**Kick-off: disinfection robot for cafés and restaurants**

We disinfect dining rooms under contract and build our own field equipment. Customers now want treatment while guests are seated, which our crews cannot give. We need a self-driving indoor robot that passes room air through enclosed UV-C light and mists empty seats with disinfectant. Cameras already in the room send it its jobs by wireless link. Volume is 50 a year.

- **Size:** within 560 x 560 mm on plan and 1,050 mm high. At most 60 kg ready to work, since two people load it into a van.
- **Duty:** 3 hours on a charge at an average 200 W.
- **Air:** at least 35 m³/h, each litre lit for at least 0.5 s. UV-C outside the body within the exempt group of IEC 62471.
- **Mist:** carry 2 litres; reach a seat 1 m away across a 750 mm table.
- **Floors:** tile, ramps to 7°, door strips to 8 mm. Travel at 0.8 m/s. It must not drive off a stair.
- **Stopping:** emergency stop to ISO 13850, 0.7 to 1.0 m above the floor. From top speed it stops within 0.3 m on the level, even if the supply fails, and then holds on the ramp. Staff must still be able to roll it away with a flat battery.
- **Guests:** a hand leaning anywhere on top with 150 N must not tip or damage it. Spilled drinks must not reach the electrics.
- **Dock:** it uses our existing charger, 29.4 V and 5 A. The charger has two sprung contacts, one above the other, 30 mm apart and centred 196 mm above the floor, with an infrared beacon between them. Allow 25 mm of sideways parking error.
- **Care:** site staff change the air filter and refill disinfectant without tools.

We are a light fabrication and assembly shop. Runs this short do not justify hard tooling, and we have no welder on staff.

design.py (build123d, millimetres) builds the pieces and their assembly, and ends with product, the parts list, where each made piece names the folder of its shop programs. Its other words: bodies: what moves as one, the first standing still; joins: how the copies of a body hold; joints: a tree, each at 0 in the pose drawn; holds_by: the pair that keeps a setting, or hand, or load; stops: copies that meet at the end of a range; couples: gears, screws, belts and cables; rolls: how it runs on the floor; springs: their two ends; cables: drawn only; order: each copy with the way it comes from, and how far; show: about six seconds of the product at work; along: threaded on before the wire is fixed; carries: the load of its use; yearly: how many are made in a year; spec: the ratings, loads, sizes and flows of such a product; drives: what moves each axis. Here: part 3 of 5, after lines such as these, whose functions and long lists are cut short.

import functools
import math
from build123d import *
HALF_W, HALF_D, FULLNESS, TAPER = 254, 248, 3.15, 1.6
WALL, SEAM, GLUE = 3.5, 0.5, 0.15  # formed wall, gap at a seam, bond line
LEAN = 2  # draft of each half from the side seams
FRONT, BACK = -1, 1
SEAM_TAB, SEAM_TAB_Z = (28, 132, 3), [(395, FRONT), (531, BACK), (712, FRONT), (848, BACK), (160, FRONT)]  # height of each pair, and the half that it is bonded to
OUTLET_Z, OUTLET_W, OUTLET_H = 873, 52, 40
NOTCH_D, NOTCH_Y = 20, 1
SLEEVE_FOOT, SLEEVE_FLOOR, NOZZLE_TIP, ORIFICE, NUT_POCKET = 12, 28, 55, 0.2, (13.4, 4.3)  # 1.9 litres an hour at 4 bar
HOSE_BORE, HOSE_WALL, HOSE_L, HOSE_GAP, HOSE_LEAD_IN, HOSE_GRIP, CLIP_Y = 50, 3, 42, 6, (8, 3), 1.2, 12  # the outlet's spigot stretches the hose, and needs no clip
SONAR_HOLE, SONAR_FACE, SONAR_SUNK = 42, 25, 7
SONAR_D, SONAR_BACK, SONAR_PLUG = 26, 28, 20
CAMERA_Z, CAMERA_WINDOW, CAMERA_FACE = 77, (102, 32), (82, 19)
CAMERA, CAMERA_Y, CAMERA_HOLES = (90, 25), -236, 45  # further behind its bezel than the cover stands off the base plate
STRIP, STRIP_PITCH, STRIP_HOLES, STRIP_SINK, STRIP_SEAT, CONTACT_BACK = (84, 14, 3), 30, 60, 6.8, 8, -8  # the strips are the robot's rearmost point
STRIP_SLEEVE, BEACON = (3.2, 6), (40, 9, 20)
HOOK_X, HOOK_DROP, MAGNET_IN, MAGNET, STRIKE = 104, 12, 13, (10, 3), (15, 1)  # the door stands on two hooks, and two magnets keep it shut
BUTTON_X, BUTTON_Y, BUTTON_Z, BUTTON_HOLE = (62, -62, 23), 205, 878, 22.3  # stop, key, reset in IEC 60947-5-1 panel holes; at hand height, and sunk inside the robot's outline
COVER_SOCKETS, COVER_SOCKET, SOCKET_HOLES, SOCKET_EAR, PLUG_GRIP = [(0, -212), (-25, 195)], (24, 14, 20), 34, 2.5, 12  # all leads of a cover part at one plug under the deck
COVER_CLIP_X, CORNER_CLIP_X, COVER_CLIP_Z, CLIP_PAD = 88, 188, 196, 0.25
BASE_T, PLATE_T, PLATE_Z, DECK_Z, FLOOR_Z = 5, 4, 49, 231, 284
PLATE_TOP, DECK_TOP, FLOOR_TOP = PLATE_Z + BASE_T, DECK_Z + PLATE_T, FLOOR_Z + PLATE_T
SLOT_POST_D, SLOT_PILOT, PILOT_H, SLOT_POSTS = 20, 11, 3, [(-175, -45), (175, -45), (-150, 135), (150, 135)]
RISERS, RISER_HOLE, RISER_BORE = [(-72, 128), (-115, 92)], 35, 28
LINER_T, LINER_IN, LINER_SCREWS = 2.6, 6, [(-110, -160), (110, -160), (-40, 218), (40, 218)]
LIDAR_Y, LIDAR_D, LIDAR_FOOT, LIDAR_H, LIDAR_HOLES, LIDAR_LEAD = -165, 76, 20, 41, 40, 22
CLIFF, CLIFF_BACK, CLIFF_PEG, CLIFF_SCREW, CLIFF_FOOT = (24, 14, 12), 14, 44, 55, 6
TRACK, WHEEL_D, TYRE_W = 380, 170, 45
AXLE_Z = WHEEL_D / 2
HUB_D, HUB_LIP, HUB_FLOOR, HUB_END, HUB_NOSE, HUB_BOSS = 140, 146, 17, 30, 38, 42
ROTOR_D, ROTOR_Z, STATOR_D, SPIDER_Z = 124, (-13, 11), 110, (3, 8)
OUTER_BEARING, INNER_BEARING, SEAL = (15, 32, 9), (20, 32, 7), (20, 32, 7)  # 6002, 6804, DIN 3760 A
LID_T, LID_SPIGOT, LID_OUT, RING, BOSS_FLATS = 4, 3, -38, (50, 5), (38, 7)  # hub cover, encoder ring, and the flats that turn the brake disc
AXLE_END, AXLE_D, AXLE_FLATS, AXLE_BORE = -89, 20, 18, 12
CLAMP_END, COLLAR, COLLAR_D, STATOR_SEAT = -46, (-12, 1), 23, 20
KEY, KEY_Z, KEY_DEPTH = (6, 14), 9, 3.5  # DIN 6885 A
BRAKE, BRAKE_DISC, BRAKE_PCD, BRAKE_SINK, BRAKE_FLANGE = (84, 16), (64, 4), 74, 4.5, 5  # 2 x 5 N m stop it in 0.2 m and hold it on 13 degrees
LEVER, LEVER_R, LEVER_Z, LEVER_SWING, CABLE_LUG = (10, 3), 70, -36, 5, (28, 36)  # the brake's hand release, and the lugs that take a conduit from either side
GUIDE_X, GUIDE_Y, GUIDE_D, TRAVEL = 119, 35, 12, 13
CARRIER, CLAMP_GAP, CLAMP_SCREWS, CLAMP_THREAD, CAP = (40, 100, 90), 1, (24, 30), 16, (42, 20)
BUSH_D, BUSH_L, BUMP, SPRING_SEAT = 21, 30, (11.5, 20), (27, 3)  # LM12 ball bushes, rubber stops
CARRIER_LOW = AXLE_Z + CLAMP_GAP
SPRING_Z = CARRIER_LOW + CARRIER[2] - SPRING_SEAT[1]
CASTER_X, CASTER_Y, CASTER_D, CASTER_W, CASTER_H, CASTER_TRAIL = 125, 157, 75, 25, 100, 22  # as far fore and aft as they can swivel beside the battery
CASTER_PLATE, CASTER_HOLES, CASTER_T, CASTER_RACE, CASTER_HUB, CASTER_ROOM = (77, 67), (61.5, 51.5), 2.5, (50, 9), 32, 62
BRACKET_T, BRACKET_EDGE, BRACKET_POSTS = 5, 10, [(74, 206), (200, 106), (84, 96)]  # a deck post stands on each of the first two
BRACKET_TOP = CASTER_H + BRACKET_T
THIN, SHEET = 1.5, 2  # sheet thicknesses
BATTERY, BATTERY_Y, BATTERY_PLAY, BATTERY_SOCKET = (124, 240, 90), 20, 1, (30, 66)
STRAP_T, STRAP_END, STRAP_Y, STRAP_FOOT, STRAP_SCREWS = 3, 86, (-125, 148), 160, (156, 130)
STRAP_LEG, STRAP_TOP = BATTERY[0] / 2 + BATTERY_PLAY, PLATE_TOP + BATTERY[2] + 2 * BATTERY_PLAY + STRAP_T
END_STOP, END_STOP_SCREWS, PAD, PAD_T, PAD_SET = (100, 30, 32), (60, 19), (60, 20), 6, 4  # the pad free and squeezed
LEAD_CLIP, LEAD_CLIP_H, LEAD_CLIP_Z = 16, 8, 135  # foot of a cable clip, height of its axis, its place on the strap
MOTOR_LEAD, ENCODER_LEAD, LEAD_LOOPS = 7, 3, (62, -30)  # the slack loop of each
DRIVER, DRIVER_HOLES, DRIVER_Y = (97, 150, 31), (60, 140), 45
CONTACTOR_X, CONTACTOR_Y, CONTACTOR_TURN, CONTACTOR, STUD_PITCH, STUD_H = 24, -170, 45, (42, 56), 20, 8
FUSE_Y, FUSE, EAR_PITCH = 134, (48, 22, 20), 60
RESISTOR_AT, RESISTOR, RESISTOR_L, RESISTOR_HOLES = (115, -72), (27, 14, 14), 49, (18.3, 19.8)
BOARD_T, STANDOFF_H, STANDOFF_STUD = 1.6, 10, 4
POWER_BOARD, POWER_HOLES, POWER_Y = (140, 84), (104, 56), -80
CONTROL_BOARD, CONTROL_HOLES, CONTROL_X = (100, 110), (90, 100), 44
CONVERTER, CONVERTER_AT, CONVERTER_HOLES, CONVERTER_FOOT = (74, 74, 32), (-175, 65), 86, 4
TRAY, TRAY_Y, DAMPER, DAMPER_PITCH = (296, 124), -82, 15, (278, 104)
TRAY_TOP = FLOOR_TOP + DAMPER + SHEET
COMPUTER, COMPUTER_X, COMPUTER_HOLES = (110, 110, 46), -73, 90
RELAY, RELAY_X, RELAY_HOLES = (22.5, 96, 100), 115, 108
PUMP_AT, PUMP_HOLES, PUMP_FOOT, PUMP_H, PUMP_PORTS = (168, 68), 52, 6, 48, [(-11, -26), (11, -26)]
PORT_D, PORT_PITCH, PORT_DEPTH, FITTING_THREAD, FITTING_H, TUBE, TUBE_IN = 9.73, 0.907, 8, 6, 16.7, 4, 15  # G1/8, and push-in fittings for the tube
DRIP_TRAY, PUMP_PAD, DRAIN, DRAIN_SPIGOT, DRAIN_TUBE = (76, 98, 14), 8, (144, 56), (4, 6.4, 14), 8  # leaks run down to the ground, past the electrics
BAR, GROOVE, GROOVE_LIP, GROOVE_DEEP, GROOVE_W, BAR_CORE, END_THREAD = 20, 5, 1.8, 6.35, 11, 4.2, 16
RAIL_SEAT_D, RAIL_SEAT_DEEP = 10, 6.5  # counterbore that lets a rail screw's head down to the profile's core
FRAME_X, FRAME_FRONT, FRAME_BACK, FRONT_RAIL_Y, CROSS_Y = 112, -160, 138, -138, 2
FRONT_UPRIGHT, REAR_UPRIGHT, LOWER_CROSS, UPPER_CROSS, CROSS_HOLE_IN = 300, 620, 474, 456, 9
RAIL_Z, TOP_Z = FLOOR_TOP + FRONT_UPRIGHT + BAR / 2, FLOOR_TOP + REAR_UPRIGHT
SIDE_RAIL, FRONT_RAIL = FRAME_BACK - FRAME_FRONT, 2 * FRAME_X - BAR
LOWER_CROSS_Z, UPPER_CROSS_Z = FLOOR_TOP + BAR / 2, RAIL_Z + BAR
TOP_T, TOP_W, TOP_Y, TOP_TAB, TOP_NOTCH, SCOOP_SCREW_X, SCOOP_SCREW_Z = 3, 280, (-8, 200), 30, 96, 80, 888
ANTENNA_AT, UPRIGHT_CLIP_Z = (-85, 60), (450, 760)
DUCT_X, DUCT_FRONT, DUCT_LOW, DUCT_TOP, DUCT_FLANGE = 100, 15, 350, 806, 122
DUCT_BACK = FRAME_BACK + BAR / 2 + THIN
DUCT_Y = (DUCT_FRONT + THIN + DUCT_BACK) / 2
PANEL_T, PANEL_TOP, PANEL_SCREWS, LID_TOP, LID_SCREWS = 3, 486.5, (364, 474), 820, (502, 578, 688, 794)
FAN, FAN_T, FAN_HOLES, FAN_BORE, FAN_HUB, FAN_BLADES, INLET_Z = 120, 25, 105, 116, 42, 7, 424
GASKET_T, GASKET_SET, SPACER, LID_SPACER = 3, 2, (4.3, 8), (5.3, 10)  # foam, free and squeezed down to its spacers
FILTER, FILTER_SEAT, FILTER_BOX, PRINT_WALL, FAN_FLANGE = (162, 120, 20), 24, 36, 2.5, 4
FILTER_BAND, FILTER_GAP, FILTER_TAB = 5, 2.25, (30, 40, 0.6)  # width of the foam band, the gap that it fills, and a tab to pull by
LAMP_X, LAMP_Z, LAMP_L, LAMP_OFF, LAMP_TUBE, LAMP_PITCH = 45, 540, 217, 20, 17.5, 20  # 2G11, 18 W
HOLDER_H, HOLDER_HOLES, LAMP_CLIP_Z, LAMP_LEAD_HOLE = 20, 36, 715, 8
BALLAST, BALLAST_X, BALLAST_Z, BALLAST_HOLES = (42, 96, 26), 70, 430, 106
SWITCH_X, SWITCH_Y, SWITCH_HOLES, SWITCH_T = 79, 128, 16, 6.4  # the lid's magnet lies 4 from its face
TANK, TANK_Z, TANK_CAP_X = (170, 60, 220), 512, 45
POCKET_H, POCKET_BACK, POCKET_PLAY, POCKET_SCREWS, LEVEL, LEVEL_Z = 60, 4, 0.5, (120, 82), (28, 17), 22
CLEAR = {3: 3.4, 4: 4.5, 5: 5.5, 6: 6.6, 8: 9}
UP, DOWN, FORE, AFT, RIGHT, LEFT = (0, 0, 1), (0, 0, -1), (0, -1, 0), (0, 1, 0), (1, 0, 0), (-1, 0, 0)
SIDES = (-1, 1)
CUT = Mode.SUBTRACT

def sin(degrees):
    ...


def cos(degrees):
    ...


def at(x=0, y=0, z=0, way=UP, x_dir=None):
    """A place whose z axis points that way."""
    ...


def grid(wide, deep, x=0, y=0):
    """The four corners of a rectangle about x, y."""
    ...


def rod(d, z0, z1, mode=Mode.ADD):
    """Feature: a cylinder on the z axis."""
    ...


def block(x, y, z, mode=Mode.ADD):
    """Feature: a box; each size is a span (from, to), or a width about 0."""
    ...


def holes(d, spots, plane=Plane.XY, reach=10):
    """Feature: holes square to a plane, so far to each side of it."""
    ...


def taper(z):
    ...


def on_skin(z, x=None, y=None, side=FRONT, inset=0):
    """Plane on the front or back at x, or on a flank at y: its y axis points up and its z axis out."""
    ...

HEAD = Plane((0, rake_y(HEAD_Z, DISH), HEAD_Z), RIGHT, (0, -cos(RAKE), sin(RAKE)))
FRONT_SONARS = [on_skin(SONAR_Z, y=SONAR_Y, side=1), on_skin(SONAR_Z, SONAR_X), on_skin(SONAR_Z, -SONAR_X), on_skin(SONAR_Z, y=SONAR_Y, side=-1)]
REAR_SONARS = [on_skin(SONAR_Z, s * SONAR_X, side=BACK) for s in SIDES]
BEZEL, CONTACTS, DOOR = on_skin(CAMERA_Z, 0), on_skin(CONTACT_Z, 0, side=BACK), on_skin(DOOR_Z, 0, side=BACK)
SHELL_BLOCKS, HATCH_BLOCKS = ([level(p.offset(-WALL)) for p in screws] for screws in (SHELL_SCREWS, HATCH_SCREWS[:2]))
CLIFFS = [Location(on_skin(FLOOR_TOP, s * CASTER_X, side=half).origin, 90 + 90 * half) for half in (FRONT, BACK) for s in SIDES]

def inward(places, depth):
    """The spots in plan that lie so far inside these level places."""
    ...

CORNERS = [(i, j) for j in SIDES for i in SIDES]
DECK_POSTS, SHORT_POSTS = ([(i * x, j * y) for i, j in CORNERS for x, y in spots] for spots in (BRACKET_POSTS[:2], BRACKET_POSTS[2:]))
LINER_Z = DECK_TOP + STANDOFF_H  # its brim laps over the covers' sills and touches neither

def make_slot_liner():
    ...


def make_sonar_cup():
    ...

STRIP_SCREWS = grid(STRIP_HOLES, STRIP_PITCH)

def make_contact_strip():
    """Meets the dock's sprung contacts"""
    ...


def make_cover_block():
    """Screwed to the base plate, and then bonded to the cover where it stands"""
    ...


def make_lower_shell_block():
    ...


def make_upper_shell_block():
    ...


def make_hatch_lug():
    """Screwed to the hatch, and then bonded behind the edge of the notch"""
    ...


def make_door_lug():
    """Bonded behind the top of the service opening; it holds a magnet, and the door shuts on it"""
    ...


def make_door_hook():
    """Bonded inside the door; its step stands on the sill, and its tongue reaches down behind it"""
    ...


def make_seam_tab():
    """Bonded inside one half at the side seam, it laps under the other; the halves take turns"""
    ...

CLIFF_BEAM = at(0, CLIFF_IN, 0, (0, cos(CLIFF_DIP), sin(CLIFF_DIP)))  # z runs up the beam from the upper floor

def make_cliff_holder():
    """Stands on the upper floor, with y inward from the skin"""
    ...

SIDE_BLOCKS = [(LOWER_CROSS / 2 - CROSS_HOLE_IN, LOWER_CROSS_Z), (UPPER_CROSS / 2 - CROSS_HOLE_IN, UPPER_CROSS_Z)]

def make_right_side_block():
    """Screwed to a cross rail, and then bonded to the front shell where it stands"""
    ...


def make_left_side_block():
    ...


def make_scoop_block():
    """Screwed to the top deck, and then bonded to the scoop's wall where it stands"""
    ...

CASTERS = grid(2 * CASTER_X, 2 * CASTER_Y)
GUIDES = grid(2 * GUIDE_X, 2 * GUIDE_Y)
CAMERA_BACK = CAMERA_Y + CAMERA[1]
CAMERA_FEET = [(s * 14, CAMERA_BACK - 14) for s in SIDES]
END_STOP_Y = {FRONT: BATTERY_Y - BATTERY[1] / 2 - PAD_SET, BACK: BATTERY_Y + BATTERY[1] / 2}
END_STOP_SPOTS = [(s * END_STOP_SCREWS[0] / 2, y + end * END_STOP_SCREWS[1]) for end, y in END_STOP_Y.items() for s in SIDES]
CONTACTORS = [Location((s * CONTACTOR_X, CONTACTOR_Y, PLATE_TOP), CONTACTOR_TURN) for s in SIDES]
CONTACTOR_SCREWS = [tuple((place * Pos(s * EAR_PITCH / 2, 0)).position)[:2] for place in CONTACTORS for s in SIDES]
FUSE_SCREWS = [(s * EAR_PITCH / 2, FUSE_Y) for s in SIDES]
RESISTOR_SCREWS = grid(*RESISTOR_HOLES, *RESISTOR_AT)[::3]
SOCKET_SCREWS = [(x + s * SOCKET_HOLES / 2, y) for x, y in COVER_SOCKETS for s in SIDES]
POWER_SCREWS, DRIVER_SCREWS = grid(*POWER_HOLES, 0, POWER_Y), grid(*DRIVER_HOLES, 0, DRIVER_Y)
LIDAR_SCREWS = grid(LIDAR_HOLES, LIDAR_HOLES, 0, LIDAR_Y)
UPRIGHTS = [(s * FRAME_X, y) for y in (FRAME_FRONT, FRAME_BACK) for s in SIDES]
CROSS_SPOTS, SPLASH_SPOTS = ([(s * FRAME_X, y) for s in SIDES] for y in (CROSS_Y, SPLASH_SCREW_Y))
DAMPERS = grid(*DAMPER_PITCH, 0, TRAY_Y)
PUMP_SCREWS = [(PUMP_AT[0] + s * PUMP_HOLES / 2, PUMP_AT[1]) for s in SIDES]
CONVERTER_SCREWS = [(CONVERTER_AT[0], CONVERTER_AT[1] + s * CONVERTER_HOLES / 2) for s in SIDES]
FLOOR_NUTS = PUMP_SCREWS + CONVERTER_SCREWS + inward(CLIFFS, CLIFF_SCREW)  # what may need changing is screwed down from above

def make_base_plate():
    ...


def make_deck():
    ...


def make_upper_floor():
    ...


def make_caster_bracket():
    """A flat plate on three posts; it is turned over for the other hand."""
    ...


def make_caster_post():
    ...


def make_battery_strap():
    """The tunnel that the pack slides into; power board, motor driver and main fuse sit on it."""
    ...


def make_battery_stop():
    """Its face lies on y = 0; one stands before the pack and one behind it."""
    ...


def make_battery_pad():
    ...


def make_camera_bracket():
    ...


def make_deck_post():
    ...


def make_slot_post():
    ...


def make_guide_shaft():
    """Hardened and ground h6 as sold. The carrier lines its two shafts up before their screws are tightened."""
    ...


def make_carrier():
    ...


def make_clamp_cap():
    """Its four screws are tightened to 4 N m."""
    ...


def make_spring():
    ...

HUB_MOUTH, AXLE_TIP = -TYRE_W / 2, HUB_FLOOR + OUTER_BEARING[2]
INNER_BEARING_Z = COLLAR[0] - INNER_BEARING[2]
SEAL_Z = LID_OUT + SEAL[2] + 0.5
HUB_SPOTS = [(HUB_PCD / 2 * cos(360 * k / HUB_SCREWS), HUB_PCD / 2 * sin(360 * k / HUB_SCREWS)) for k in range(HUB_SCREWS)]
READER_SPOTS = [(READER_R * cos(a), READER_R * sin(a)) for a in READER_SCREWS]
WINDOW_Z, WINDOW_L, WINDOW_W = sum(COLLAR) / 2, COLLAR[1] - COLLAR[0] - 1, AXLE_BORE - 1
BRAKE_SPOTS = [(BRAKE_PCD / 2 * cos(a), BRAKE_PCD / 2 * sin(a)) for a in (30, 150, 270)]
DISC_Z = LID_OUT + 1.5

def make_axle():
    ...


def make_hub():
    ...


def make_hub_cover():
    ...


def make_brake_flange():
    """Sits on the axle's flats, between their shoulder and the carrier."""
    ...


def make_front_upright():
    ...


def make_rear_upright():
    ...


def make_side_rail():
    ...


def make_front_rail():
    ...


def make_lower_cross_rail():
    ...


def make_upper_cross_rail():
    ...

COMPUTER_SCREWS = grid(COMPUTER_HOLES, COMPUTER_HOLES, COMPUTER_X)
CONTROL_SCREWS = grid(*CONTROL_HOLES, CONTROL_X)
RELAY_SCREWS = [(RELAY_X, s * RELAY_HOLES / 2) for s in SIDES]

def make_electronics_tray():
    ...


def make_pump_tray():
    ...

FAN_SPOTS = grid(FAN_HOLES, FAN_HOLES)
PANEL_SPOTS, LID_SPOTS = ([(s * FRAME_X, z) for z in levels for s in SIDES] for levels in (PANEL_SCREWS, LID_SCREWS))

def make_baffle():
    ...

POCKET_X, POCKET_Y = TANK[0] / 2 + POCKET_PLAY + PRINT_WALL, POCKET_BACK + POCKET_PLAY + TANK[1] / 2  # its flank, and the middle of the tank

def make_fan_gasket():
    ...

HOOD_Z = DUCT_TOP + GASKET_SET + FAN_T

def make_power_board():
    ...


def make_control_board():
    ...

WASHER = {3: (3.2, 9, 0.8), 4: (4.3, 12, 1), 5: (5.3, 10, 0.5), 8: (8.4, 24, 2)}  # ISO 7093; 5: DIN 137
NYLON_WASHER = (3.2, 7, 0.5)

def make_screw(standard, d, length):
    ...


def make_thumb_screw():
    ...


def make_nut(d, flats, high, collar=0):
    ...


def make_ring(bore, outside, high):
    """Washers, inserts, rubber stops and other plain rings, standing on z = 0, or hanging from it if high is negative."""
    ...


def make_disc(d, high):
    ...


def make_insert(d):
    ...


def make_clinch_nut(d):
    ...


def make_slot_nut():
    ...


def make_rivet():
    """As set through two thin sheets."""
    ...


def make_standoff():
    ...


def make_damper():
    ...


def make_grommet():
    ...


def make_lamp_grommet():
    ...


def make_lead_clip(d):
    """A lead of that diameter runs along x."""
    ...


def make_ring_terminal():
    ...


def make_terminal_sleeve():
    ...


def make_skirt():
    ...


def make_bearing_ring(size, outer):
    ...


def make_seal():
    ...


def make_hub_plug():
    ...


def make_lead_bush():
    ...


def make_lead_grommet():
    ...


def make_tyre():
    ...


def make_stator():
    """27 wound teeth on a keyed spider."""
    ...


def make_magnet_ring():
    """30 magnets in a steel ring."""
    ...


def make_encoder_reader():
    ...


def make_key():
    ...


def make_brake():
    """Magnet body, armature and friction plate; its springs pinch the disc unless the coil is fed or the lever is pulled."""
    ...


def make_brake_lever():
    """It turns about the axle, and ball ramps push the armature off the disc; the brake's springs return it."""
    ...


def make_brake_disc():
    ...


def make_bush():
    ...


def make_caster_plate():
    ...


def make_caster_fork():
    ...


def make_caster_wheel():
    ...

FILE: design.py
# ---------------------------------------------------------------- Bought: sensors


def make_sonar():
    with BuildPart() as sonar:
        rod(SONAR_D, -SONAR_BACK, -SONAR_SUNK)
        chamfer(sonar.edges().group_by(Axis.Z)[-1], 0.3)
        rod(17, -SONAR_SUNK - 0.4, 0, CUT)  # gap round the transducer
        rod(16, -SONAR_SUNK - 0.4, -SONAR_SUNK)
        block(14, (0, SONAR_PLUG), (-SONAR_BACK, -SONAR_BACK + 8))  # socket, bus in and out
    return sonar.part


def make_depth_camera():
    """Lenses along +z from the front face at z = 0."""
    with BuildPart() as camera:
        with BuildSketch():
            SlotOverall(*CAMERA)
        extrude(amount=-CAMERA[1])
        fillet(camera.edges().group_by(Axis.Z)[-1], 1.5)
        for x, d in ((-32, 9), (-12, 13), (18, 9), (32, 8)):  # imager, projector, imager, colour camera
            with Locations((x, 0)):
                rod(d, -1.5, 0, CUT)
                rod(d - 4, -1.5, -0.7)
        holes(3, [(s * CAMERA_HOLES / 2, 0) for s in SIDES], Plane.XY.offset(-CAMERA[1]), 5)
    return camera.part


def make_lidar_base():
    with BuildPart() as base:
        rod(LIDAR_D, 0, LIDAR_FOOT)
        chamfer(base.edges().group_by(Axis.Z)[-1], 1.5)
        rod(20, LIDAR_FOOT, LIDAR_FOOT + 8)
        holes(4, grid(LIDAR_HOLES, LIDAR_HOLES), reach=8)
    return base.part


def make_lidar_rotor():
    with BuildPart() as rotor:
        rod(LIDAR_D - 8, LIDAR_FOOT + 0.2, LIDAR_FOOT + 2)
        rod(30, LIDAR_FOOT + 2, LIDAR_FOOT + 10)
        rod(20.1, 0, LIDAR_FOOT + 8.2, CUT)
    return rotor.part


def make_lidar_head():
    with BuildPart() as head:
        rod(LIDAR_D - 4, LIDAR_FOOT + 2, LIDAR_H)
        fillet(head.edges().group_by(Axis.Z)[-1], 4)
        rod(30, 0, LIDAR_FOOT + 10, CUT)
        for x, d in ((-12, 8), (10, 13)):  # laser and receiver
            with Locations(at(x, 0, LIDAR_FOOT + 10, FORE)):
                rod(d, 28, LIDAR_D, CUT)
    return head.part


def make_cliff_sensor():
    """It looks toward -z."""
    with BuildPart() as sensor:
        block(*CLIFF[:2], (0, CLIFF[2]))
        holes(4, [(-3, 0), (3, 0)], reach=1)
    return sensor.part


def make_beacon_receiver():
    """Two eyes look toward +z."""
    with BuildPart() as receiver:
        block(*BEACON[:2], (-BEACON[2], 0))
        holes(5, [(-12, 0), (12, 0)], reach=2)
    return receiver.part


# ---------------------------------------------------------------- Bought: electrics


def make_battery():
    back = BATTERY[1] / 2
    with BuildPart() as pack:
        block(*BATTERY[:2], (0, BATTERY[2]))
        fillet(pack.edges().filter_by(Axis.Z), 6)
        with Locations((BATTERY_SOCKET[0], back, BATTERY_SOCKET[1])):  # one keyed plug for plus, minus and CAN
            block(40, (0, 14), 18)
        with Locations((-BATTERY_SOCKET[0], back, BATTERY_SOCKET[1])):  # pull loop
            block(48, (0, 24), 20)
            block(45, (0, 22.5), 20, CUT)
    return pack.part


def make_motor_driver():
    with BuildPart() as driver:
        block(*DRIVER[:2], (0, 3))
        block(DRIVER[0], DRIVER_HOLES[1] - 10, (3, DRIVER[2]))
        with GridLocations(0, 9, 1, 9):  # cooling fins; the terminals lie at both ends
            block(DRIVER[0], 5, (DRIVER[2] - 6, DRIVER[2]), CUT)
        holes(CLEAR[3], grid(*DRIVER_HOLES))
    return driver.part


def ears(wide):
    """Feature: a foot with two screw holes."""
    block(EAR_PITCH + 12, wide, (0, 3))
    holes(CLEAR[4], [(s * EAR_PITCH / 2, 0) for s in SIDES])


def make_contactor():
    with BuildPart() as contactor:
        ears(14)
        rod(CONTACTOR[0], 0, CONTACTOR[1])
        fillet(contactor.edges().group_by(Axis.Z)[-1], 3)
        with GridLocations(0, STUD_PITCH, 1, 2):
            rod(10, CONTACTOR[1], CONTACTOR[1] + STUD_H)
    return contactor.part


def make_precharge_resistor():
    feet = grid(*RESISTOR_HOLES)[::3]
    with BuildPart() as resistor:
        block(*RESISTOR[:2], (0, RESISTOR[2]))
        chamfer(resistor.edges().filter_by(Axis.X).group_by(Axis.Z)[-1], 3)
        with Locations(*feet):
            block(8, 8, (0, 2))
        with Locations(at(0, 0, RESISTOR[2] / 2, RIGHT)):  # sleeved terminals
            Cylinder(2, RESISTOR_L)
        holes(3.2, feet)
    return resistor.part


def make_cover_socket():
    """Its leads come in at the side, by the foot."""
    wide, deep, high = COVER_SOCKET
    with BuildPart() as housing:
        block(SOCKET_HOLES + 8, deep - 4, (0, SOCKET_EAR))
        block(wide, deep, (0, high))
        block(wide - 3.8, deep - 3.8, (high - 10, high), CUT)
        block(6, (deep / 2, deep / 2 + 0.7), (high - 4, high - 2))  # the plug's latch hooks behind this
        holes(CLEAR[3], [(s * SOCKET_HOLES / 2, 0) for s in SIDES])
    return housing.part


def make_cover_plug():
    """Its shoulder lies on z = 0."""
    wide, deep, _ = COVER_SOCKET
    with BuildPart() as plug:
        block(wide - 4, deep - 4, (-9.5, 0))
        chamfer(plug.edges().group_by(Axis.Z)[0], 0.5)
        block(wide, deep, (0, PLUG_GRIP))
        with BuildSketch(Plane.YZ), Locations((deep / 2, 0)):  # latch
            Polygon((0, PLUG_GRIP), (0, PLUG_GRIP - 3), (0.9, PLUG_GRIP - 3), (0.9, -4.1), (0.1, -4.1), (0.9, -7), (2.1, -7), (2.1, PLUG_GRIP), align=None)
        extrude(amount=3, both=True)
    return plug.part


def make_fuse_holder():
    with BuildPart() as holder:
        ears(14)
        block(*FUSE[:2], (0, FUSE[2]))
        chamfer(holder.edges().group_by(Axis.Z)[-1], 2)
    return holder.part


def make_converter():
    with BuildPart() as converter:
        block(*CONVERTER[:2], (0, CONVERTER[2]))
        fillet(converter.edges().filter_by(Axis.Z), 4)
        with Locations((-10, 0)), GridLocations(8, 0, 6, 1):  # cooling fins
            block(5, CONVERTER[1], (CONVERTER[2] - 10, CONVERTER[2]), CUT)
        block(16, CONVERTER_HOLES + 12, (0, CONVERTER_FOOT))
        holes(CLEAR[4], [(0, s * CONVERTER_HOLES / 2) for s in SIDES])
    return converter.part


def make_computer():
    with BuildPart() as computer:
        block(*COMPUTER[:2], (0, COMPUTER[2]))
        fillet(computer.edges().filter_by(Axis.Z), 5)
        with GridLocations(8, 0, 12, 1):  # cooling fins
            block(5, COMPUTER[1], (COMPUTER[2] - 12, COMPUTER[2]), CUT)
        holes(3, grid(COMPUTER_HOLES, COMPUTER_HOLES), reach=6)
    return computer.part


def make_safety_relay():
    with BuildPart() as relay:
        block(12, RELAY_HOLES + 8, (0, 3))
        block(*RELAY[:2], (0, RELAY[2] - 20))
        block(RELAY[0], RELAY[1] / 2, (0, RELAY[2]))
        holes(CLEAR[3], [(0, s * RELAY_HOLES / 2) for s in SIDES])
    return relay.part


def make_antenna():
    with BuildPart() as antenna:
        rod(46, 0, 12)
        fillet(antenna.edges().group_by(Axis.Z)[-1], 6)
        rod(11, -8, 0)
    return antenna.part


def make_button_body(collar):
    """Collar and M22 barrel of a panel button."""
    with BuildPart() as body:
        rod(29.5, 0, collar)
        chamfer(body.edges().group_by(Axis.Z)[-1], 1.2)
        rod(22, -14, 0)
    return body.part


def make_stop_head():
    with BuildPart() as head:
        rod(40, 20, 39)
        fillet(head.edges().group_by(Axis.Z)[-1], 9)
        rod(18, 11, 20)
    return head.part


def make_reset_cap():
    with BuildPart() as cap:
        rod(22, 9, 11)
        fillet(cap.edges().group_by(Axis.Z)[-1], 1)
    return cap.part


def make_lock():
    """The key is withdrawn while the robot works."""
    with BuildPart() as lock:
        rod(19, 9, 11)
        block(2, 8, (10, 11), CUT)
    return lock.part


def make_contact_blocks(count):
    with BuildPart() as contacts:
        block(29.5, 29.5, (-20, -14))
        with GridLocations(10, 0, count, 1):
            block(9.7, 38, (-47, -20))
        holes(6, [(10 * k - 5 * (count - 1), s * 14) for k in range(count) for s in SIDES], Plane.XY.offset(-47), 1.5)
    return contacts.part


def make_lid_sensor():
    with BuildPart() as sensor:
        block(28.6, (-6, 6), (0, SWITCH_T / 2))
        block(28.6, (6, 13), (0, SWITCH_T))
        holes(CLEAR[3], [(s * SWITCH_HOLES / 2, 0) for s in SIDES])
    return sensor.part


def make_lid_magnet():
    with BuildPart() as magnet:
        block(25, 6, (0, 6.5))
        chamfer(magnet.edges().group_by(Axis.Z)[-1], 0.5)
    return magnet.part


# ---------------------------------------------------------------- Bought: air and liquid

FAN_STRUT = 3.4


def make_fan_frame():
    """The air flows toward -z and leaves past the struts at z = 0."""
    with BuildPart() as frame:
        with BuildSketch():
            RectangleRounded(FAN, FAN, 6)
            Circle(FAN_BORE / 2, mode=CUT)
        extrude(amount=FAN_T)
        rod(FAN_HUB, 0, FAN_STRUT)
        rod(8, 0, 16)  # bearing tube
        with PolarLocations(FAN / 4, 4, 45):
            block(FAN / 2, 4.4, (0, FAN_STRUT))
        holes(4.3, FAN_SPOTS, reach=FAN_T)
    return frame.part

def make_fan_rotor():
    low, high, tip = FAN_STRUT + 0.3, FAN_T - 0.5, FAN_BORE / 2 - 1.5
    with BuildPart() as blade:
        for r, lean in ((FAN_HUB / 2 - 6, 48), (tip + 2, 28)):
            half = 0.47 * (high - low - 0.8) / sin(lean)
            with BuildSketch(Plane((r, 0, (low + high) / 2), (0, cos(lean), sin(lean)), RIGHT)):
                with BuildLine():
                    ThreePointArc((-half, 0), (0, half * 0.14 + 1.3), (half, 0))
                    ThreePointArc((half, 0), (0, half * 0.14), (-half, 0))
                make_face()
        loft()
        rod(2 * tip, low, high, Mode.INTERSECT)
    with BuildPart() as rotor:
        rod(FAN_HUB, low, high)
        fillet(rotor.edges().group_by(Axis.Z)[-1], 1.5)
        with PolarLocations(0, FAN_BLADES):
            add(blade.part)
        rod(8.1, 0, 16.2, CUT)
    return rotor.part


def make_filter():
    with BuildPart() as pleats:
        block(*FILTER[:2], (0, FILTER[2]))
        block(FILTER[0] - 12, FILTER[1] - 12, (0, FILTER[2]), CUT)
        with GridLocations(5, 0, 31, 1):
            block(1.5, FILTER[1] - 12, (2, FILTER[2] - 2))
        block(FILTER_TAB[0], (FILTER[1] / 2 - FILTER_TAB[1], FILTER[1] / 2), (FILTER[2], FILTER[2] + FILTER_TAB[2]))
    return pleats.part


def make_filter_seal():
    """Foam band round the filter's frame; the box squeezes it by a quarter."""
    with BuildPart() as seal:
        block(FILTER[0] + 2 * GASKET_T, FILTER[1] + 2 * GASKET_T, (0, FILTER_BAND))
        block(*FILTER[:2], (0, FILTER_BAND), CUT)
    return seal.part


def make_hose_clip():
    outside = HOSE_BORE + 2 * HOSE_WALL
    with BuildPart() as clip:
        rod(outside + 1.4, -4.5, 4.5)
        block((outside / 2, outside / 2 + 9), 16, 11)  # worm housing
        with Locations(at(outside / 2 + 5, 0, 0, AFT)):
            rod(7, 0, 13)
        rod(outside, -6, 6, CUT)
    return clip.part


def make_lamp():
    """Twin tube on a 2G11 base; the pins point to -z."""
    with BuildPart() as lamp:
        with BuildSketch():
            SlotOverall(44, 23)
        extrude(amount=28)
        with GridLocations(LAMP_PITCH, 0, 2, 1):
            rod(LAMP_TUBE, 28, LAMP_L)
        fillet(lamp.edges().group_by(Axis.Z)[-1], 5)
        with Locations(at(0, 0, LAMP_L - 16, RIGHT)):
            rod(9, -LAMP_PITCH / 2, LAMP_PITCH / 2)
        with GridLocations(11, 0, 4, 1):
            rod(2.4, -6.5, 0)
    return lamp.part


def make_lamp_holder():
    with BuildPart() as holder:
        block(52, (-LAMP_OFF, 12), (-HOLDER_H, 0))
        with GridLocations(11, 0, 4, 1):  # the pins go in from the side
            block(2.4, (-1.2, 12), (-7, 0), CUT)
        holes(3, [(s * HOLDER_HOLES / 2, -HOLDER_H / 2) for s in SIDES], Plane.XZ.offset(LAMP_OFF), 9)
        holes(13, [(0, -HOLDER_H / 2)], Plane.XZ.offset(LAMP_OFF), 4)  # the terminals lie in this recess
    return holder.part


def make_lamp_clip():
    wide = LAMP_PITCH + LAMP_TUBE
    with BuildPart() as clip:
        with BuildSketch():
            SlotOverall(wide + 2, LAMP_TUBE + 2)
            with Locations((0, -(LAMP_OFF + LAMP_TUBE / 2) / 2)):
                Rectangle(14, LAMP_OFF - LAMP_TUBE / 2)
            SlotOverall(wide, LAMP_TUBE, mode=CUT)
            with Locations((0, LAMP_TUBE / 2 + 3)):
                Rectangle(2 * wide, LAMP_TUBE, mode=CUT)
        extrude(amount=6, both=True)
        holes(3, [(0, 0)], Plane.XZ.offset(LAMP_OFF), 9)
    return clip.part


def make_ballast():
    with BuildPart() as ballast:
        block(14, BALLAST_HOLES + 10, (0, 2))
        block(*BALLAST[:2], (0, BALLAST[2]))
        chamfer(ballast.edges().group_by(Axis.Z)[-1], 2)
        holes(CLEAR[3], [(0, s * BALLAST_HOLES / 2) for s in SIDES])
    return ballast.part


TANK_CAP, TANK_WALL = 22, 1.5


def make_tank():
    with BuildPart() as room:
        block(TANK[0] - 2 * TANK_WALL, TANK[1] - 2 * TANK_WALL, (TANK_WALL, TANK[2] - TANK_WALL))
        fillet(room.edges(), 8 - TANK_WALL)
    with BuildPart() as tank:
        block(*TANK[:2], (0, TANK[2]))
        fillet(tank.edges(), 8)
        add(room.part, mode=CUT)
        with Locations((-TANK_CAP_X, 0)):  # filler cap
            rod(42, TANK[2], TANK[2] + TANK_CAP)
        with Locations((TANK_CAP_X, 0)):  # dip tube, and the socket of the quick coupling
            rod(18, TANK[2], TANK[2] + TANK_CAP)
            rod(6, 4, TANK[2])
            rod(3, 4, TANK[2] + TANK_CAP, CUT)
            rod(8, TANK[2] + TANK_CAP - 12, TANK[2] + TANK_CAP, CUT)
    return tank.part


def make_tank_coupling():
    """Elbow plug on the suction tube; both halves shut as it is unlatched."""
    with BuildPart() as plug:
        rod(7.9, -11, 0)
        rod(14, 0, 16)
        with Locations(at(0, 0, 9, RIGHT)):
            rod(9, 0, 18)
    return plug.part


def make_pump():
    with BuildPart() as pump:
        block(PUMP_HOLES + 12, 30, (0, PUMP_FOOT))
        block(44, (-42, -10), (4, PUMP_H))
        with Locations(at(0, 0, 24, AFT)):
            rod(38, -10, 46)
        holes(PORT_D, PUMP_PORTS, Plane.XY.offset(PUMP_H), PORT_DEPTH)
        holes(CLEAR[4], [(s * PUMP_HOLES / 2, 0) for s in SIDES])
    return pump.part


def make_tube_fitting():
    """Its grab ring holds the tube until the collar is pressed."""
    with BuildPart() as fitting:
        rod(PORT_D, -FITTING_THREAD, 0)
        chamfer(fitting.edges().group_by(Axis.Z)[0], 0.5)
        with BuildSketch():
            RegularPolygon(6.5, 6, major_radius=False, rotation=30)
        extrude(amount=5)
        rod(9.8, 0, FITTING_H - 2.2)
        rod(8, 0, FITTING_H)
        rod(3, -FITTING_THREAD, FITTING_H, CUT)
        rod(TUBE + 0.2, FITTING_H - TUBE_IN, FITTING_H, CUT)
    return fitting.part


def make_nozzle():
    with BuildPart() as nozzle:
        rod(10.8, SLEEVE_FLOOR, NOZZLE_TIP)
        chamfer(nozzle.edges().group_by(Axis.Z)[-1], 2)
        with BuildSketch(Plane.XY.offset(SLEEVE_FLOOR)):
            RegularPolygon(5.5, 6, major_radius=False)
        extrude(amount=6)
        rod(8, 3, SLEEVE_FLOOR)
        rod(4, 3, NOZZLE_TIP - 1, CUT)
        rod(ORIFICE, 3, NOZZLE_TIP, CUT)
    return nozzle.part


# ---------------------------------------------------------------- Assembly

# The rail screws are tightened to 5.5 N m; front rail, cross rail and side screws, whose heads lie on a groove's lips, to 2.5 N m
SCREWS = {
    "Bracket screw": ("ISO4762", 6, 70), "Caster screw": ("ISO4762", 8, 20), "Guide screw": ("ISO4762", 6, 16), "Post screw": ("ISO7380", 6, 16), "Slot screw": ("ISO4762", 8, 16),
    "Clamp screw": ("ISO4762", 5, 35), "Hub screw": ("ISO7380", 4, 12), "Reader screw": ("ISO7380", 3, 12), "Strap screw": ("ISO7380", 5, 8), "Driver screw": ("ISO7380", 3, 6),
    "Camera foot screw": ("ISO7380", 4, 6), "Camera screw": ("ISO7380", 3, 6), "Board screw": ("ISO7380", 3, 6), "Contactor screw": ("ISO7380", 4, 8), "Lidar screw": ("ISO7380", 4, 10),
    "Liner screw": ("ISO7380", 3, 8), "Upright screw": ("ISO7380", 5, 16), "Rail screw": ("ISO7380", 5, 25), "Front rail screw": ("ISO7380", 5, 30), "Cross rail screw": ("ISO7380", 5, 25), "Groove screw": ("ISO7380", 5, 12),
    "Damper foot screw": ("ISO7380", 4, 8), "Damper screw": ("ISO7380", 4, 6), "Computer screw": ("ISO7380", 3, 6), "Relay screw": ("ISO7380", 3, 8), "Pump screw": ("ISO7380", 4, 20),
    "Lamp screw": ("ISO7380", 3, 8), "Ballast screw": ("ISO7380", 3, 6), "Switch screw": ("ISO7380", 3, 10), "Fan screw": ("ISO4762", 4, 40), "Head screw": ("ISO7380", 4, 12),
    "Block screw": ("ISO7380", 4, 12), "Top screw": ("ISO7380", 4, 10), "Side screw": ("ISO7380", 5, 30), "Shell screw": ("ISO7380", 4, 12), "Strip screw": ("ISO10642", 3, 25),
    "Floor screw": ("ISO7380", 5, 10), "Brake screw": ("ISO4762", 4, 16), "Fuse screw": ("ISO7380", 4, 6), "Converter screw": ("ISO7380", 4, 10), "Holder screw": ("ISO7380", 4, 12),
    "Roof screw": ("ISO7380", 5, 8), "Pocket screw": ("ISO10642", 4, 10), "Resistor screw": ("ISO7380", 3, 6), "Socket screw": ("ISO7380", 3, 8), "Release screw": ("ISO7380", 4, 10),
}  # the screws of wheels, suspension, chassis and frame are set in medium threadlocker


def screw(name):
    return make_screw(*SCREWS[name])


def on(place, spots, z, way=UP):
    """Places at these spots of a frame, at that height of it."""
    return [place * at(x, y, z, way) for x, y in spots]


HOME = Location()
UPRIGHT = at(way=FORE)  # a frame whose x and y are the product's x and z; its z points forward
WHEELS = [at(s * TRACK / 2, 0, AXLE_Z, (s, 0, 0), (0, s, 0)) for s in SIDES]
CARRIERS = [Pos(s * GUIDE_X, 0, CARRIER_LOW) for s in SIDES]
BRACKETS = [at(i * CASTER_X, j * CASTER_Y, CASTER_H + BRACKET_T / 2, (0, 0, i * j), (i, 0, 0)) for i, j in CORNERS]
MOUNTS = [Location((x, y, CASTER_H), -90) for x, y in CASTERS]
WHEEL_GUIDES = [(s * GUIDE_X, t * GUIDE_Y) for s in SIDES for t in SIDES]
END_STOPS = [Location((0, y, PLATE_TOP), 90 - 90 * end) for end, y in END_STOP_Y.items()]
POWER_AT, CONTROL_AT = Pos(0, POWER_Y, STRAP_TOP + STANDOFF_H), Pos(CONTROL_X, TRAY_Y, TRAY_TOP + STANDOFF_H)
BOARD_SPOTS = [*on(POWER_AT, grid(*POWER_HOLES), 0), *on(CONTROL_AT, grid(*CONTROL_HOLES), 0)]
TRAY_AT, ROOF = Pos(0, TRAY_Y, TRAY_TOP), Location((0, DUCT_Y, DUCT_TOP), 180)
PANEL_FACE, WALL_Y = DUCT_BACK + GASKET_SET, DUCT_FRONT + THIN
PANEL_Y = PANEL_FACE + PANEL_T
FANS = [at(0, PANEL_Y + GASKET_SET, INLET_Z, AFT), at(0, DUCT_Y, HOOD_Z, DOWN)]
FILTER_AT = FANS[0] * Pos(0, 0, FAN_T)
LAMPS = [Pos(s * LAMP_X, WALL_Y + LAMP_OFF, LAMP_Z) for s in SIDES]
TANK_Y = PANEL_Y + POCKET_Y
COUPLING, LEVEL_SENSOR = Pos(TANK_CAP_X, TANK_Y, TANK_Z + TANK[2] + TANK_CAP), at(-POCKET_X, TANK_Y, TANK_Z + LEVEL_Z, LEFT)
NOZZLE = HEAD.location * Pos(0, NOTCH_Y)
HOSE = at(0, 0, OUTLET_Z, AFT)
SONARS = [p.location for p in FRONT_SONARS + REAR_SONARS]
CLIFF_SENSORS = [place * CLIFF_BEAM * Pos(0, 0, CLIFF_BACK) for place in CLIFFS]
BUTTONS = [at(x, BUTTON_Y, BUTTON_Z, AFT) for x in BUTTON_X]
FITTINGS = on(Pos(*PUMP_AT, FLOOR_TOP + PUMP_PAD), PUMP_PORTS, PUMP_H)
SOCKETS = [at(x, y, DECK_Z, DOWN, (-half, 0, 0)) for half, (x, y) in zip((FRONT, BACK), COVER_SOCKETS)]  # each latch faces its cover
PLUGS = [place * Pos(0, 0, COVER_SOCKET[2]) for place in SOCKETS]
SIDE_SPOTS = [(s * x, z) for x, z in SIDE_BLOCKS for s in SIDES]
SCOOP_SPOTS = [(s * SCOOP_SCREW_X, SCOOP_SCREW_Z) for s in SIDES]
SEAM_TABS = [at(s * (HALF_W - (WALL + taper(z)) / cos(LEAN)), 0, z, (s * cos(TAPER), 0, sin(TAPER))) for z, _ in SEAM_TAB_Z for s in SIDES]
SHELL_NOSES, HATCH_NOSES = ([p * at(way=(0, -cos(TAPER), sin(TAPER))) * Pos(0, 0, -0.04) for p in blocks] for blocks in (SHELL_BLOCKS, HATCH_BLOCKS))
GROOVE_SPOTS = [*[at(x, y, FLOOR_TOP, DOWN) for x, y in CROSS_SPOTS], *[at(x, y, RAIL_Z + BAR / 2, UP, AFT) for x, y in SPLASH_SPOTS + CROSS_SPOTS],
                *[at(x, FRAME_BACK + BAR / 2, z, AFT, UP) for x, z in PANEL_SPOTS + LID_SPOTS]]
STRIP_WASHERS = on(CONTACTS.location, STRIP_SCREWS, CONTACT_BACK, DOWN)
TERMINALS = [CONTACTS.location * at(s * STRIP_HOLES / 2, s * STRIP_PITCH / 2, CONTACT_BACK - WASHER[3][2], DOWN, (s, 0, 0)) for s in SIDES]  # strip, sleeve, washer and terminal are clamped metal on metal
BEACON_AT = CONTACTS.location * Pos(0, 0, STRIP_SEAT - 1)
RISING = {"antenna": (-96, FRONT), "outlet fan": (-30, FRONT), "lid": (69, FRONT), "suction": (PUMP_AT[0] + PUMP_PORTS[0][0], BACK), "delivery": (PUMP_AT[0] + PUMP_PORTS[1][0], BACK)}  # x and side of each lead on the upper cross rail
RAIL_CLIPS = {name: at(x, CROSS_Y + side * BAR / 2, UPPER_CROSS_Z, (0, side, 0), UP) for name, (x, side) in RISING.items()}
MOTOR_CLIPS, STRAP_CLIPS = ([at(s * (STRAP_LEG + STRAP_T), y, LEAD_CLIP_Z, (s, 0, 0), UP) for s in SIDES] for y in LEAD_LOOPS)
UPRIGHT_CLIPS = [at(s * (FRAME_X + BAR / 2), FRAME_BACK, z, (s, 0, 0), UP) for s in SIDES for z in UPRIGHT_CLIP_Z]
SIDE_CLIPS = [at(s * (FRAME_X + BAR / 2), y, RAIL_Z, (s, 0, 0), UP) for s, y in ((-1, 92), (-1, 72), (1, 60))]  # the two conduits and the reset button's lead
CONDUIT_CLIP, PRECHARGE_CLIP = Pos(10, RISERS[1][1], STRAP_TOP + DRIVER[2]), at(STRAP_LEG + STRAP_T, STRAP_Y[0] + 12, LEAD_CLIP_Z, RIGHT)
COVER_CLIPS = [on_skin(COVER_CLIP_Z, s * x, side=half).location * at(z=-WALL - CLIP_PAD, way=DOWN) for half, x in ((FRONT, COVER_CLIP_X), (FRONT, CORNER_CLIP_X), (BACK, COVER_CLIP_X)) for s in SIDES]

if __name__ == "__main__":
    bracket, deck_post, slot_post, shaft, spring = make_caster_bracket(), make_deck_post(), make_slot_post(), make_guide_shaft(), make_spring()
    carrier, cap, axle, hub, hub_cover = make_carrier(), make_clamp_cap(), make_axle(), make_hub(), make_hub_cover()
    front_upright, rear_upright, side_rail, baffle, gasket = make_front_upright(), make_rear_upright(), make_side_rail(), make_baffle(), make_fan_gasket()
    cup, strip, cover_block, lower_block, upper_block = make_sonar_cup(), make_contact_strip(), make_cover_block(), make_lower_shell_block(), make_upper_shell_block()
    lug, left_block, right_block, scoop_block = make_door_lug(), make_left_side_block(), make_right_side_block(), make_scoop_block()
    hatch_lug, hook, seam_tab, cliff_holder, caster_post, end_stop = make_hatch_lug(), make_door_hook(), make_seam_tab(), make_cliff_holder(), make_caster_post(), make_battery_stop()
    brake, brake_disc, brake_lever, brake_flange = make_brake(), make_brake_disc(), make_brake_lever(), make_brake_flange()
    contactor, cover_socket, cover_plug, fitting, liner_washer = make_contactor(), make_cover_socket(), make_cover_plug(), make_tube_fitting(), make_ring(*NYLON_WASHER)
    stator, magnets, reader, encoder_ring, key, seal, plug, tyre = make_stator(), make_magnet_ring(), make_encoder_reader(), make_ring(HUB_BOSS + 0.1, *RING), make_key(), make_seal(), make_hub_plug(), make_tyre()
    hub_race, hub_track, cover_race, cover_track = (make_bearing_ring(size, outer) for size in (OUTER_BEARING, INNER_BEARING) for outer in (False, True))
    bush, upper_stop, lower_stop = make_bush(), make_ring(*BUMP, DECK_Z - SPRING_Z - TRAVEL), make_ring(*BUMP, CARRIER_LOW - TRAVEL - PLATE_TOP)
    caster_plate, fork, caster_wheel, sonar, cliff_sensor = make_caster_plate(), make_caster_fork(), make_caster_wheel(), make_sonar(), make_cliff_sensor()
    fan_frame, fan_rotor, lamp, holder, lamp_clip, ballast = make_fan_frame(), make_fan_rotor(), make_lamp(), make_lamp_holder(), make_lamp_clip(), make_ballast()
    standoff, damper, grommet, rivet, slot_nut, thumb_screw = make_standoff(), make_damper(), make_grommet(), make_rivet(), make_slot_nut(), make_thumb_screw()
    washer_3, washer_4, washer_5, washer_8 = (make_ring(*size) for size in WASHER.values())
    insert_4, insert_5, clinch_3, clinch_4, magnet, strike = make_insert(4), make_insert(5), make_clinch_nut(3), make_clinch_nut(4), make_disc(*MAGNET), make_disc(*STRIKE)
    lock_nut_8, lock_nut_6, lock_nut_3, lead_bush, lead_grommet = make_nut(8, 13, 6.8, 2.4), make_nut(6, 10, 5.2, 1.8), make_nut(3, 5.5, 2.4, 1.6), make_lead_bush(), make_lead_grommet()
    spacer, lid_spacer, strip_sleeve = make_ring(*SPACER, GASKET_SET), make_ring(*LID_SPACER, GASKET_SET), make_ring(*STRIP_SLEEVE, STRIP_SEAT - CONTACT_BACK)
    terminal, terminal_sleeve, lamp_grommet, lead_clip, motor_clip = make_ring_terminal(), make_terminal_sleeve(), make_lamp_grommet(), make_lead_clip(4.5), make_lead_clip(MOTOR_LEAD)
    assembly = Compound(children=[
        Pos(0, 0, PLATE_Z) * make_base_plate(),  # Base plate-1
        Pos(0, 0, PLATE_Z) * make_skirt(),  # Skirt-1
        *[place * caster_post for place in on(HOME, DECK_POSTS + SHORT_POSTS, PLATE_TOP)],  # Caster post
        *[place * bracket for place in BRACKETS],  # Caster bracket
        *[place * screw("Bracket screw") for place in on(HOME, DECK_POSTS + SHORT_POSTS, PLATE_Z, DOWN)],  # Bracket screw
        *[place * lock_nut_6 for place in on(HOME, SHORT_POSTS, BRACKET_TOP)],  # Bracket nut
        *[place * caster_plate for place in MOUNTS],  # Caster plate
        *[place * fork for place in MOUNTS],  # Caster fork
        *[place * caster_wheel for place in MOUNTS],  # Caster wheel
        *[place * screw("Caster screw") for mount in MOUNTS for place in on(mount, grid(*CASTER_HOLES), BRACKET_T)],  # Caster screw
        *[place * lock_nut_8 for mount in MOUNTS for place in on(mount, grid(*CASTER_HOLES), -CASTER_T, DOWN)],  # Caster nut
        *[place * axle for place in WHEELS],  # Axle
        *[place * at(0, STATOR_SEAT / 2 - KEY_DEPTH, KEY_Z, AFT, UP) * key for place in WHEELS],  # Key
        *[place * Pos(0, 0, AXLE_END) * lead_bush for place in WHEELS],  # Lead bush
        *[place * at(0, COLLAR_D / 2, WINDOW_Z, AFT) * lead_grommet for place in WHEELS],  # Lead grommet
        *[place * stator for place in WHEELS],  # Stator
        *[place * reader for place in WHEELS],  # Encoder reader
        *[place * screw("Reader screw") for wheel in WHEELS for place in on(wheel, READER_SPOTS, SPIDER_Z[1])],  # Reader screw
        *[place * hub for place in WHEELS],  # Hub
        *[place * magnets for place in WHEELS],  # Magnet ring
        *[place * Pos(0, 0, HUB_FLOOR) * hub_race for place in WHEELS],  # Hub bearing inner ring
        *[place * Pos(0, 0, HUB_FLOOR) * hub_track for place in WHEELS],  # Hub bearing outer ring
        *[place * Pos(0, 0, HUB_END) * plug for place in WHEELS],  # Hub plug
        *[place * tyre for place in WHEELS],  # Tyre
        *[place * hub_cover for place in WHEELS],  # Hub cover
        *[place * Pos(0, 0, INNER_BEARING_Z) * cover_race for place in WHEELS],  # Cover bearing inner ring
        *[place * Pos(0, 0, INNER_BEARING_Z) * cover_track for place in WHEELS],  # Cover bearing outer ring
        *[place * Pos(0, 0, SEAL_Z - SEAL[2]) * seal for place in WHEELS],  # Shaft seal
        *[place * Pos(0, 0, COLLAR[0] - RING[1] - 1) * encoder_ring for place in WHEELS],  # Encoder ring
        *[place * screw("Hub screw") for wheel in WHEELS for place in on(wheel, HUB_SPOTS, HUB_MOUTH - LID_T, DOWN)],  # Hub screw
        *[place * brake for place in WHEELS],  # Brake
        *[place * Pos(0, 0, DISC_Z) * brake_disc for place in WHEELS],  # Brake disc
        *[place * Pos(0, 0, LEVER_Z) * brake_lever for place in WHEELS],  # Brake lever
        *[place * Pos(0, 0, CLAMP_END - BRAKE_FLANGE) * brake_flange for place in WHEELS],  # Brake flange
        *[place * screw("Brake screw") for wheel in WHEELS for place in on(wheel, BRAKE_SPOTS, CLAMP_END + BRAKE[1] - BRAKE_SINK)],  # Brake screw
        *[place * carrier for place in CARRIERS],  # Carrier
        *[place * Pos(0, 0, -2 * CLAMP_GAP - CAP[1]) * cap for place in CARRIERS],  # Clamp cap
        *[place * screw("Clamp screw") for spot in CARRIERS for place in on(spot, grid(*CLAMP_SCREWS), -2 * CLAMP_GAP - CAP[1], DOWN)],  # Clamp screw
        *[place * bush for place in on(HOME, WHEEL_GUIDES, SPRING_Z, DOWN)],  # Upper bush
        *[place * bush for place in on(HOME, WHEEL_GUIDES, CARRIER_LOW)],  # Lower bush
        *[place * shaft for place in on(HOME, WHEEL_GUIDES, PLATE_TOP)],  # Guide shaft
        *[place * upper_stop for place in on(HOME, WHEEL_GUIDES, SPRING_Z + TRAVEL)],  # Upper stop
        *[place * lower_stop for place in on(HOME, WHEEL_GUIDES, PLATE_TOP)],  # Lower stop
        *[place * spring for place in on(HOME, WHEEL_GUIDES, SPRING_Z)],  # Spring
        *[place * screw("Guide screw") for place in on(HOME, GUIDES, PLATE_Z, DOWN) + on(HOME, GUIDES, DECK_TOP)],  # Guide screw
        *[place * deck_post for place in on(HOME, DECK_POSTS, BRACKET_TOP)],  # Deck post
        *[place * screw("Post screw") for place in on(HOME, DECK_POSTS, DECK_TOP)],  # Post screw
        Pos(0, CAMERA_BACK, PLATE_TOP) * make_camera_bracket(),  # Camera bracket-1
        *[place * screw("Camera foot screw") for place in on(HOME, CAMERA_FEET, PLATE_TOP + SHEET)],  # Camera foot screw
        at(0, CAMERA_Y, CAMERA_Z, FORE) * make_depth_camera(),  # Depth camera-1
        *[at(s * CAMERA_HOLES / 2, CAMERA_BACK + SHEET, CAMERA_Z, AFT) * screw("Camera screw") for s in SIDES],  # Camera screw
        Pos(0, BATTERY_Y, PLATE_TOP) * make_battery(),  # Battery-1
        *[place * end_stop for place in END_STOPS],  # Battery stop
        *[place * thumb_screw for place in on(HOME, END_STOP_SPOTS[2:], PLATE_TOP + STRAP_T)],  # Thumb screw
        at(0, END_STOP_Y[FRONT], PLATE_TOP + END_STOP[2] - PAD[1] / 2 - 2, AFT) * make_battery_pad(),  # Battery pad-1
        Pos(0, 0, PLATE_TOP) * make_battery_strap(),  # Battery strap-1
        *[place * screw("Strap screw") for place in on(HOME, grid(*STRAP_SCREWS) + END_STOP_SPOTS[:2], PLATE_TOP + STRAP_T)],  # Strap screw
        *[place * motor_clip for place in MOTOR_CLIPS + [PRECHARGE_CLIP]],  # Motor lead clip
        *[place * lead_clip for place in STRAP_CLIPS + list(RAIL_CLIPS.values()) + UPRIGHT_CLIPS + SIDE_CLIPS + [CONDUIT_CLIP] + COVER_CLIPS],  # Lead clip
        Pos(0, DRIVER_Y, STRAP_TOP) * make_motor_driver(),  # Motor driver-1
        *[place * screw("Driver screw") for place in on(HOME, DRIVER_SCREWS, STRAP_TOP + 3)],  # Driver screw
        *[place * Pos(0, 0, -STANDOFF_H) * standoff for place in BOARD_SPOTS + on(HOME, LINER_SCREWS, LINER_Z)],  # Standoff
        *[place * Pos(0, 0, BOARD_T) * screw("Board screw") for place in BOARD_SPOTS],  # Board screw
        *[place * contactor for place in CONTACTORS],  # Contactor
        *[place * screw("Contactor screw") for place in on(HOME, CONTACTOR_SCREWS, PLATE_TOP + 3)],  # Contactor screw
        Pos(*RESISTOR_AT, PLATE_TOP) * make_precharge_resistor(),  # Precharge resistor-1
        *[place * screw("Resistor screw") for place in on(HOME, RESISTOR_SCREWS, PLATE_TOP + 2)],  # Resistor screw
        Pos(0, FUSE_Y, STRAP_TOP) * make_fuse_holder(),  # Main fuse-1
        *[place * screw("Fuse screw") for place in on(HOME, FUSE_SCREWS, STRAP_TOP + 3)],  # Fuse screw
        POWER_AT * make_power_board(),  # Power board-1
        Pos(0, 0, DECK_Z) * make_deck(),  # Deck-1
        *[place * cover_socket for place in SOCKETS],  # Cover socket
        *[place * screw("Socket screw") for place in on(HOME, SOCKET_SCREWS, DECK_Z - SOCKET_EAR, DOWN)],  # Socket screw
        *[place * cover_plug for place in PLUGS],  # Cover plug
        Pos(0, LIDAR_Y, DECK_TOP) * make_lidar_base(),  # Lidar base-1
        Pos(0, LIDAR_Y, DECK_TOP) * make_lidar_rotor(),  # Lidar rotor-1
        Pos(0, LIDAR_Y, DECK_TOP) * make_lidar_head(),  # Lidar head-1

        *[place * screw("Lidar screw") for place in on(HOME, LIDAR_SCREWS, DECK_Z, DOWN)],  # Lidar screw
        *[place * slot_post for place in on(HOME, SLOT_POSTS, DECK_TOP)],  # Slot post
        *[place * washer_8 for place in on(HOME, SLOT_POSTS, DECK_Z, DOWN) + on(HOME, SLOT_POSTS, FLOOR_TOP)],  # Slot washer
        *[place * Pos(0, 0, WASHER[8][2]) * screw("Slot screw") for place in on(HOME, SLOT_POSTS, DECK_Z, DOWN) + on(HOME, SLOT_POSTS, FLOOR_TOP)],  # Slot screw
        *[place * grommet for z in (DECK_Z, FLOOR_Z) for place in on(HOME, RISERS, z)],  # Grommet
        Pos(0, 0, LINER_Z) * make_slot_liner(),  # Slot liner-1
        *[place * liner_washer for place in on(HOME, LINER_SCREWS, LINER_Z + LINER_T)],  # Liner washer
        *[place * screw("Liner screw") for place in on(HOME, LINER_SCREWS, LINER_Z + LINER_T + NYLON_WASHER[2])],  # Liner screw
        Pos(0, 0, FLOOR_Z) * make_upper_floor(),  # Upper floor-1
        *[place * clinch_4 for place in on(HOME, FLOOR_NUTS, FLOOR_Z, DOWN)],  # Floor nut
        *[place * cliff_holder for place in CLIFFS],  # Cliff holder
        *[place * screw("Holder screw") for place in on(HOME, inward(CLIFFS, CLIFF_SCREW), FLOOR_TOP + CLIFF_FOOT)],  # Holder screw
        *[place * cliff_sensor for place in CLIFF_SENSORS],  # Cliff sensor
        Pos(*CONVERTER_AT, FLOOR_TOP) * make_converter(),  # Converter-1
        *[place * screw("Converter screw") for place in on(HOME, CONVERTER_SCREWS, FLOOR_TOP + CONVERTER_FOOT)],  # Converter screw
        *[place * damper for place in on(HOME, DAMPERS, FLOOR_TOP)],  # Damper
        *[place * screw("Damper foot screw") for place in on(HOME, DAMPERS, FLOOR_Z, DOWN)],  # Damper foot screw
        *[place * screw("Damper screw") for place in on(HOME, DAMPERS, TRAY_TOP)],  # Damper screw
        TRAY_AT * Pos(0, 0, -SHEET) * make_electronics_tray(),  # Electronics tray-1
        *[place * clinch_3 for place in on(TRAY_AT, CONTROL_SCREWS + RELAY_SCREWS, -SHEET, DOWN)],  # Tray nut
        TRAY_AT * Pos(COMPUTER_X, 0) * make_computer(),  # Computer-1
        *[place * screw("Computer screw") for place in on(TRAY_AT, COMPUTER_SCREWS, -SHEET, DOWN)],  # Computer screw
        CONTROL_AT * make_control_board(),  # Control board-1
        TRAY_AT * Pos(RELAY_X, 0) * make_safety_relay(),  # Safety relay-1
        *[place * screw("Relay screw") for place in on(TRAY_AT, RELAY_SCREWS, 3)],  # Relay screw
        Pos(*PUMP_AT, FLOOR_TOP) * make_pump_tray(),  # Pump tray-1
        Pos(*PUMP_AT, FLOOR_TOP + PUMP_PAD) * make_pump(),  # Pump-1
        *[place * screw("Pump screw") for place in on(HOME, PUMP_SCREWS, FLOOR_TOP + PUMP_PAD + PUMP_FOOT)],  # Pump screw
        *[place * fitting for place in FITTINGS],  # Tube fitting
        *[place * front_upright for place in on(HOME, UPRIGHTS[:2], FLOOR_TOP)],  # Front upright
        *[place * rear_upright for place in on(HOME, UPRIGHTS[2:], FLOOR_TOP)],  # Rear upright
        *[place * screw("Upright screw") for place in on(HOME, UPRIGHTS, FLOOR_Z, DOWN) + on(HOME, UPRIGHTS[2:], TOP_Z + TOP_T)],  # Upright screw
        *[at(s * FRAME_X, FRAME_FRONT - BAR / 2, RAIL_Z, AFT, LEFT) * side_rail for s in SIDES],  # Side rail
        at(-FRONT_RAIL / 2, FRONT_RAIL_Y, RAIL_Z, RIGHT) * make_front_rail(),  # Front rail-1
        *[at(s * (FRAME_X + BAR / 2), FRONT_RAIL_Y, RAIL_Z, (s, 0, 0)) * screw("Front rail screw") for s in SIDES],  # Front rail screw
        *[at(s * FRAME_X, y, RAIL_Z, way) * Pos(0, 0, BAR / 2 - RAIL_SEAT_DEEP) * screw("Rail screw") for y, way in ((FRAME_FRONT, UP), (FRAME_BACK, AFT)) for s in SIDES],  # Rail screw
        at(-LOWER_CROSS / 2, CROSS_Y, LOWER_CROSS_Z, RIGHT) * make_lower_cross_rail(),  # Lower cross rail-1
        at(-UPPER_CROSS / 2, CROSS_Y, UPPER_CROSS_Z, RIGHT) * make_upper_cross_rail(),  # Upper cross rail-1
        *[place * screw("Cross rail screw") for place in on(HOME, CROSS_SPOTS, UPPER_CROSS_Z + BAR / 2)],  # Cross rail screw
        *[place * Pos(0, 0, -GROOVE_LIP) * slot_nut for place in GROOVE_SPOTS],  # Slot nut
        *[place * washer_5 for place in on(HOME, CROSS_SPOTS, FLOOR_Z, DOWN)],  # Floor washer
        *[place * screw("Floor screw") for place in on(HOME, CROSS_SPOTS, FLOOR_Z - WASHER[5][2], DOWN)],  # Floor screw
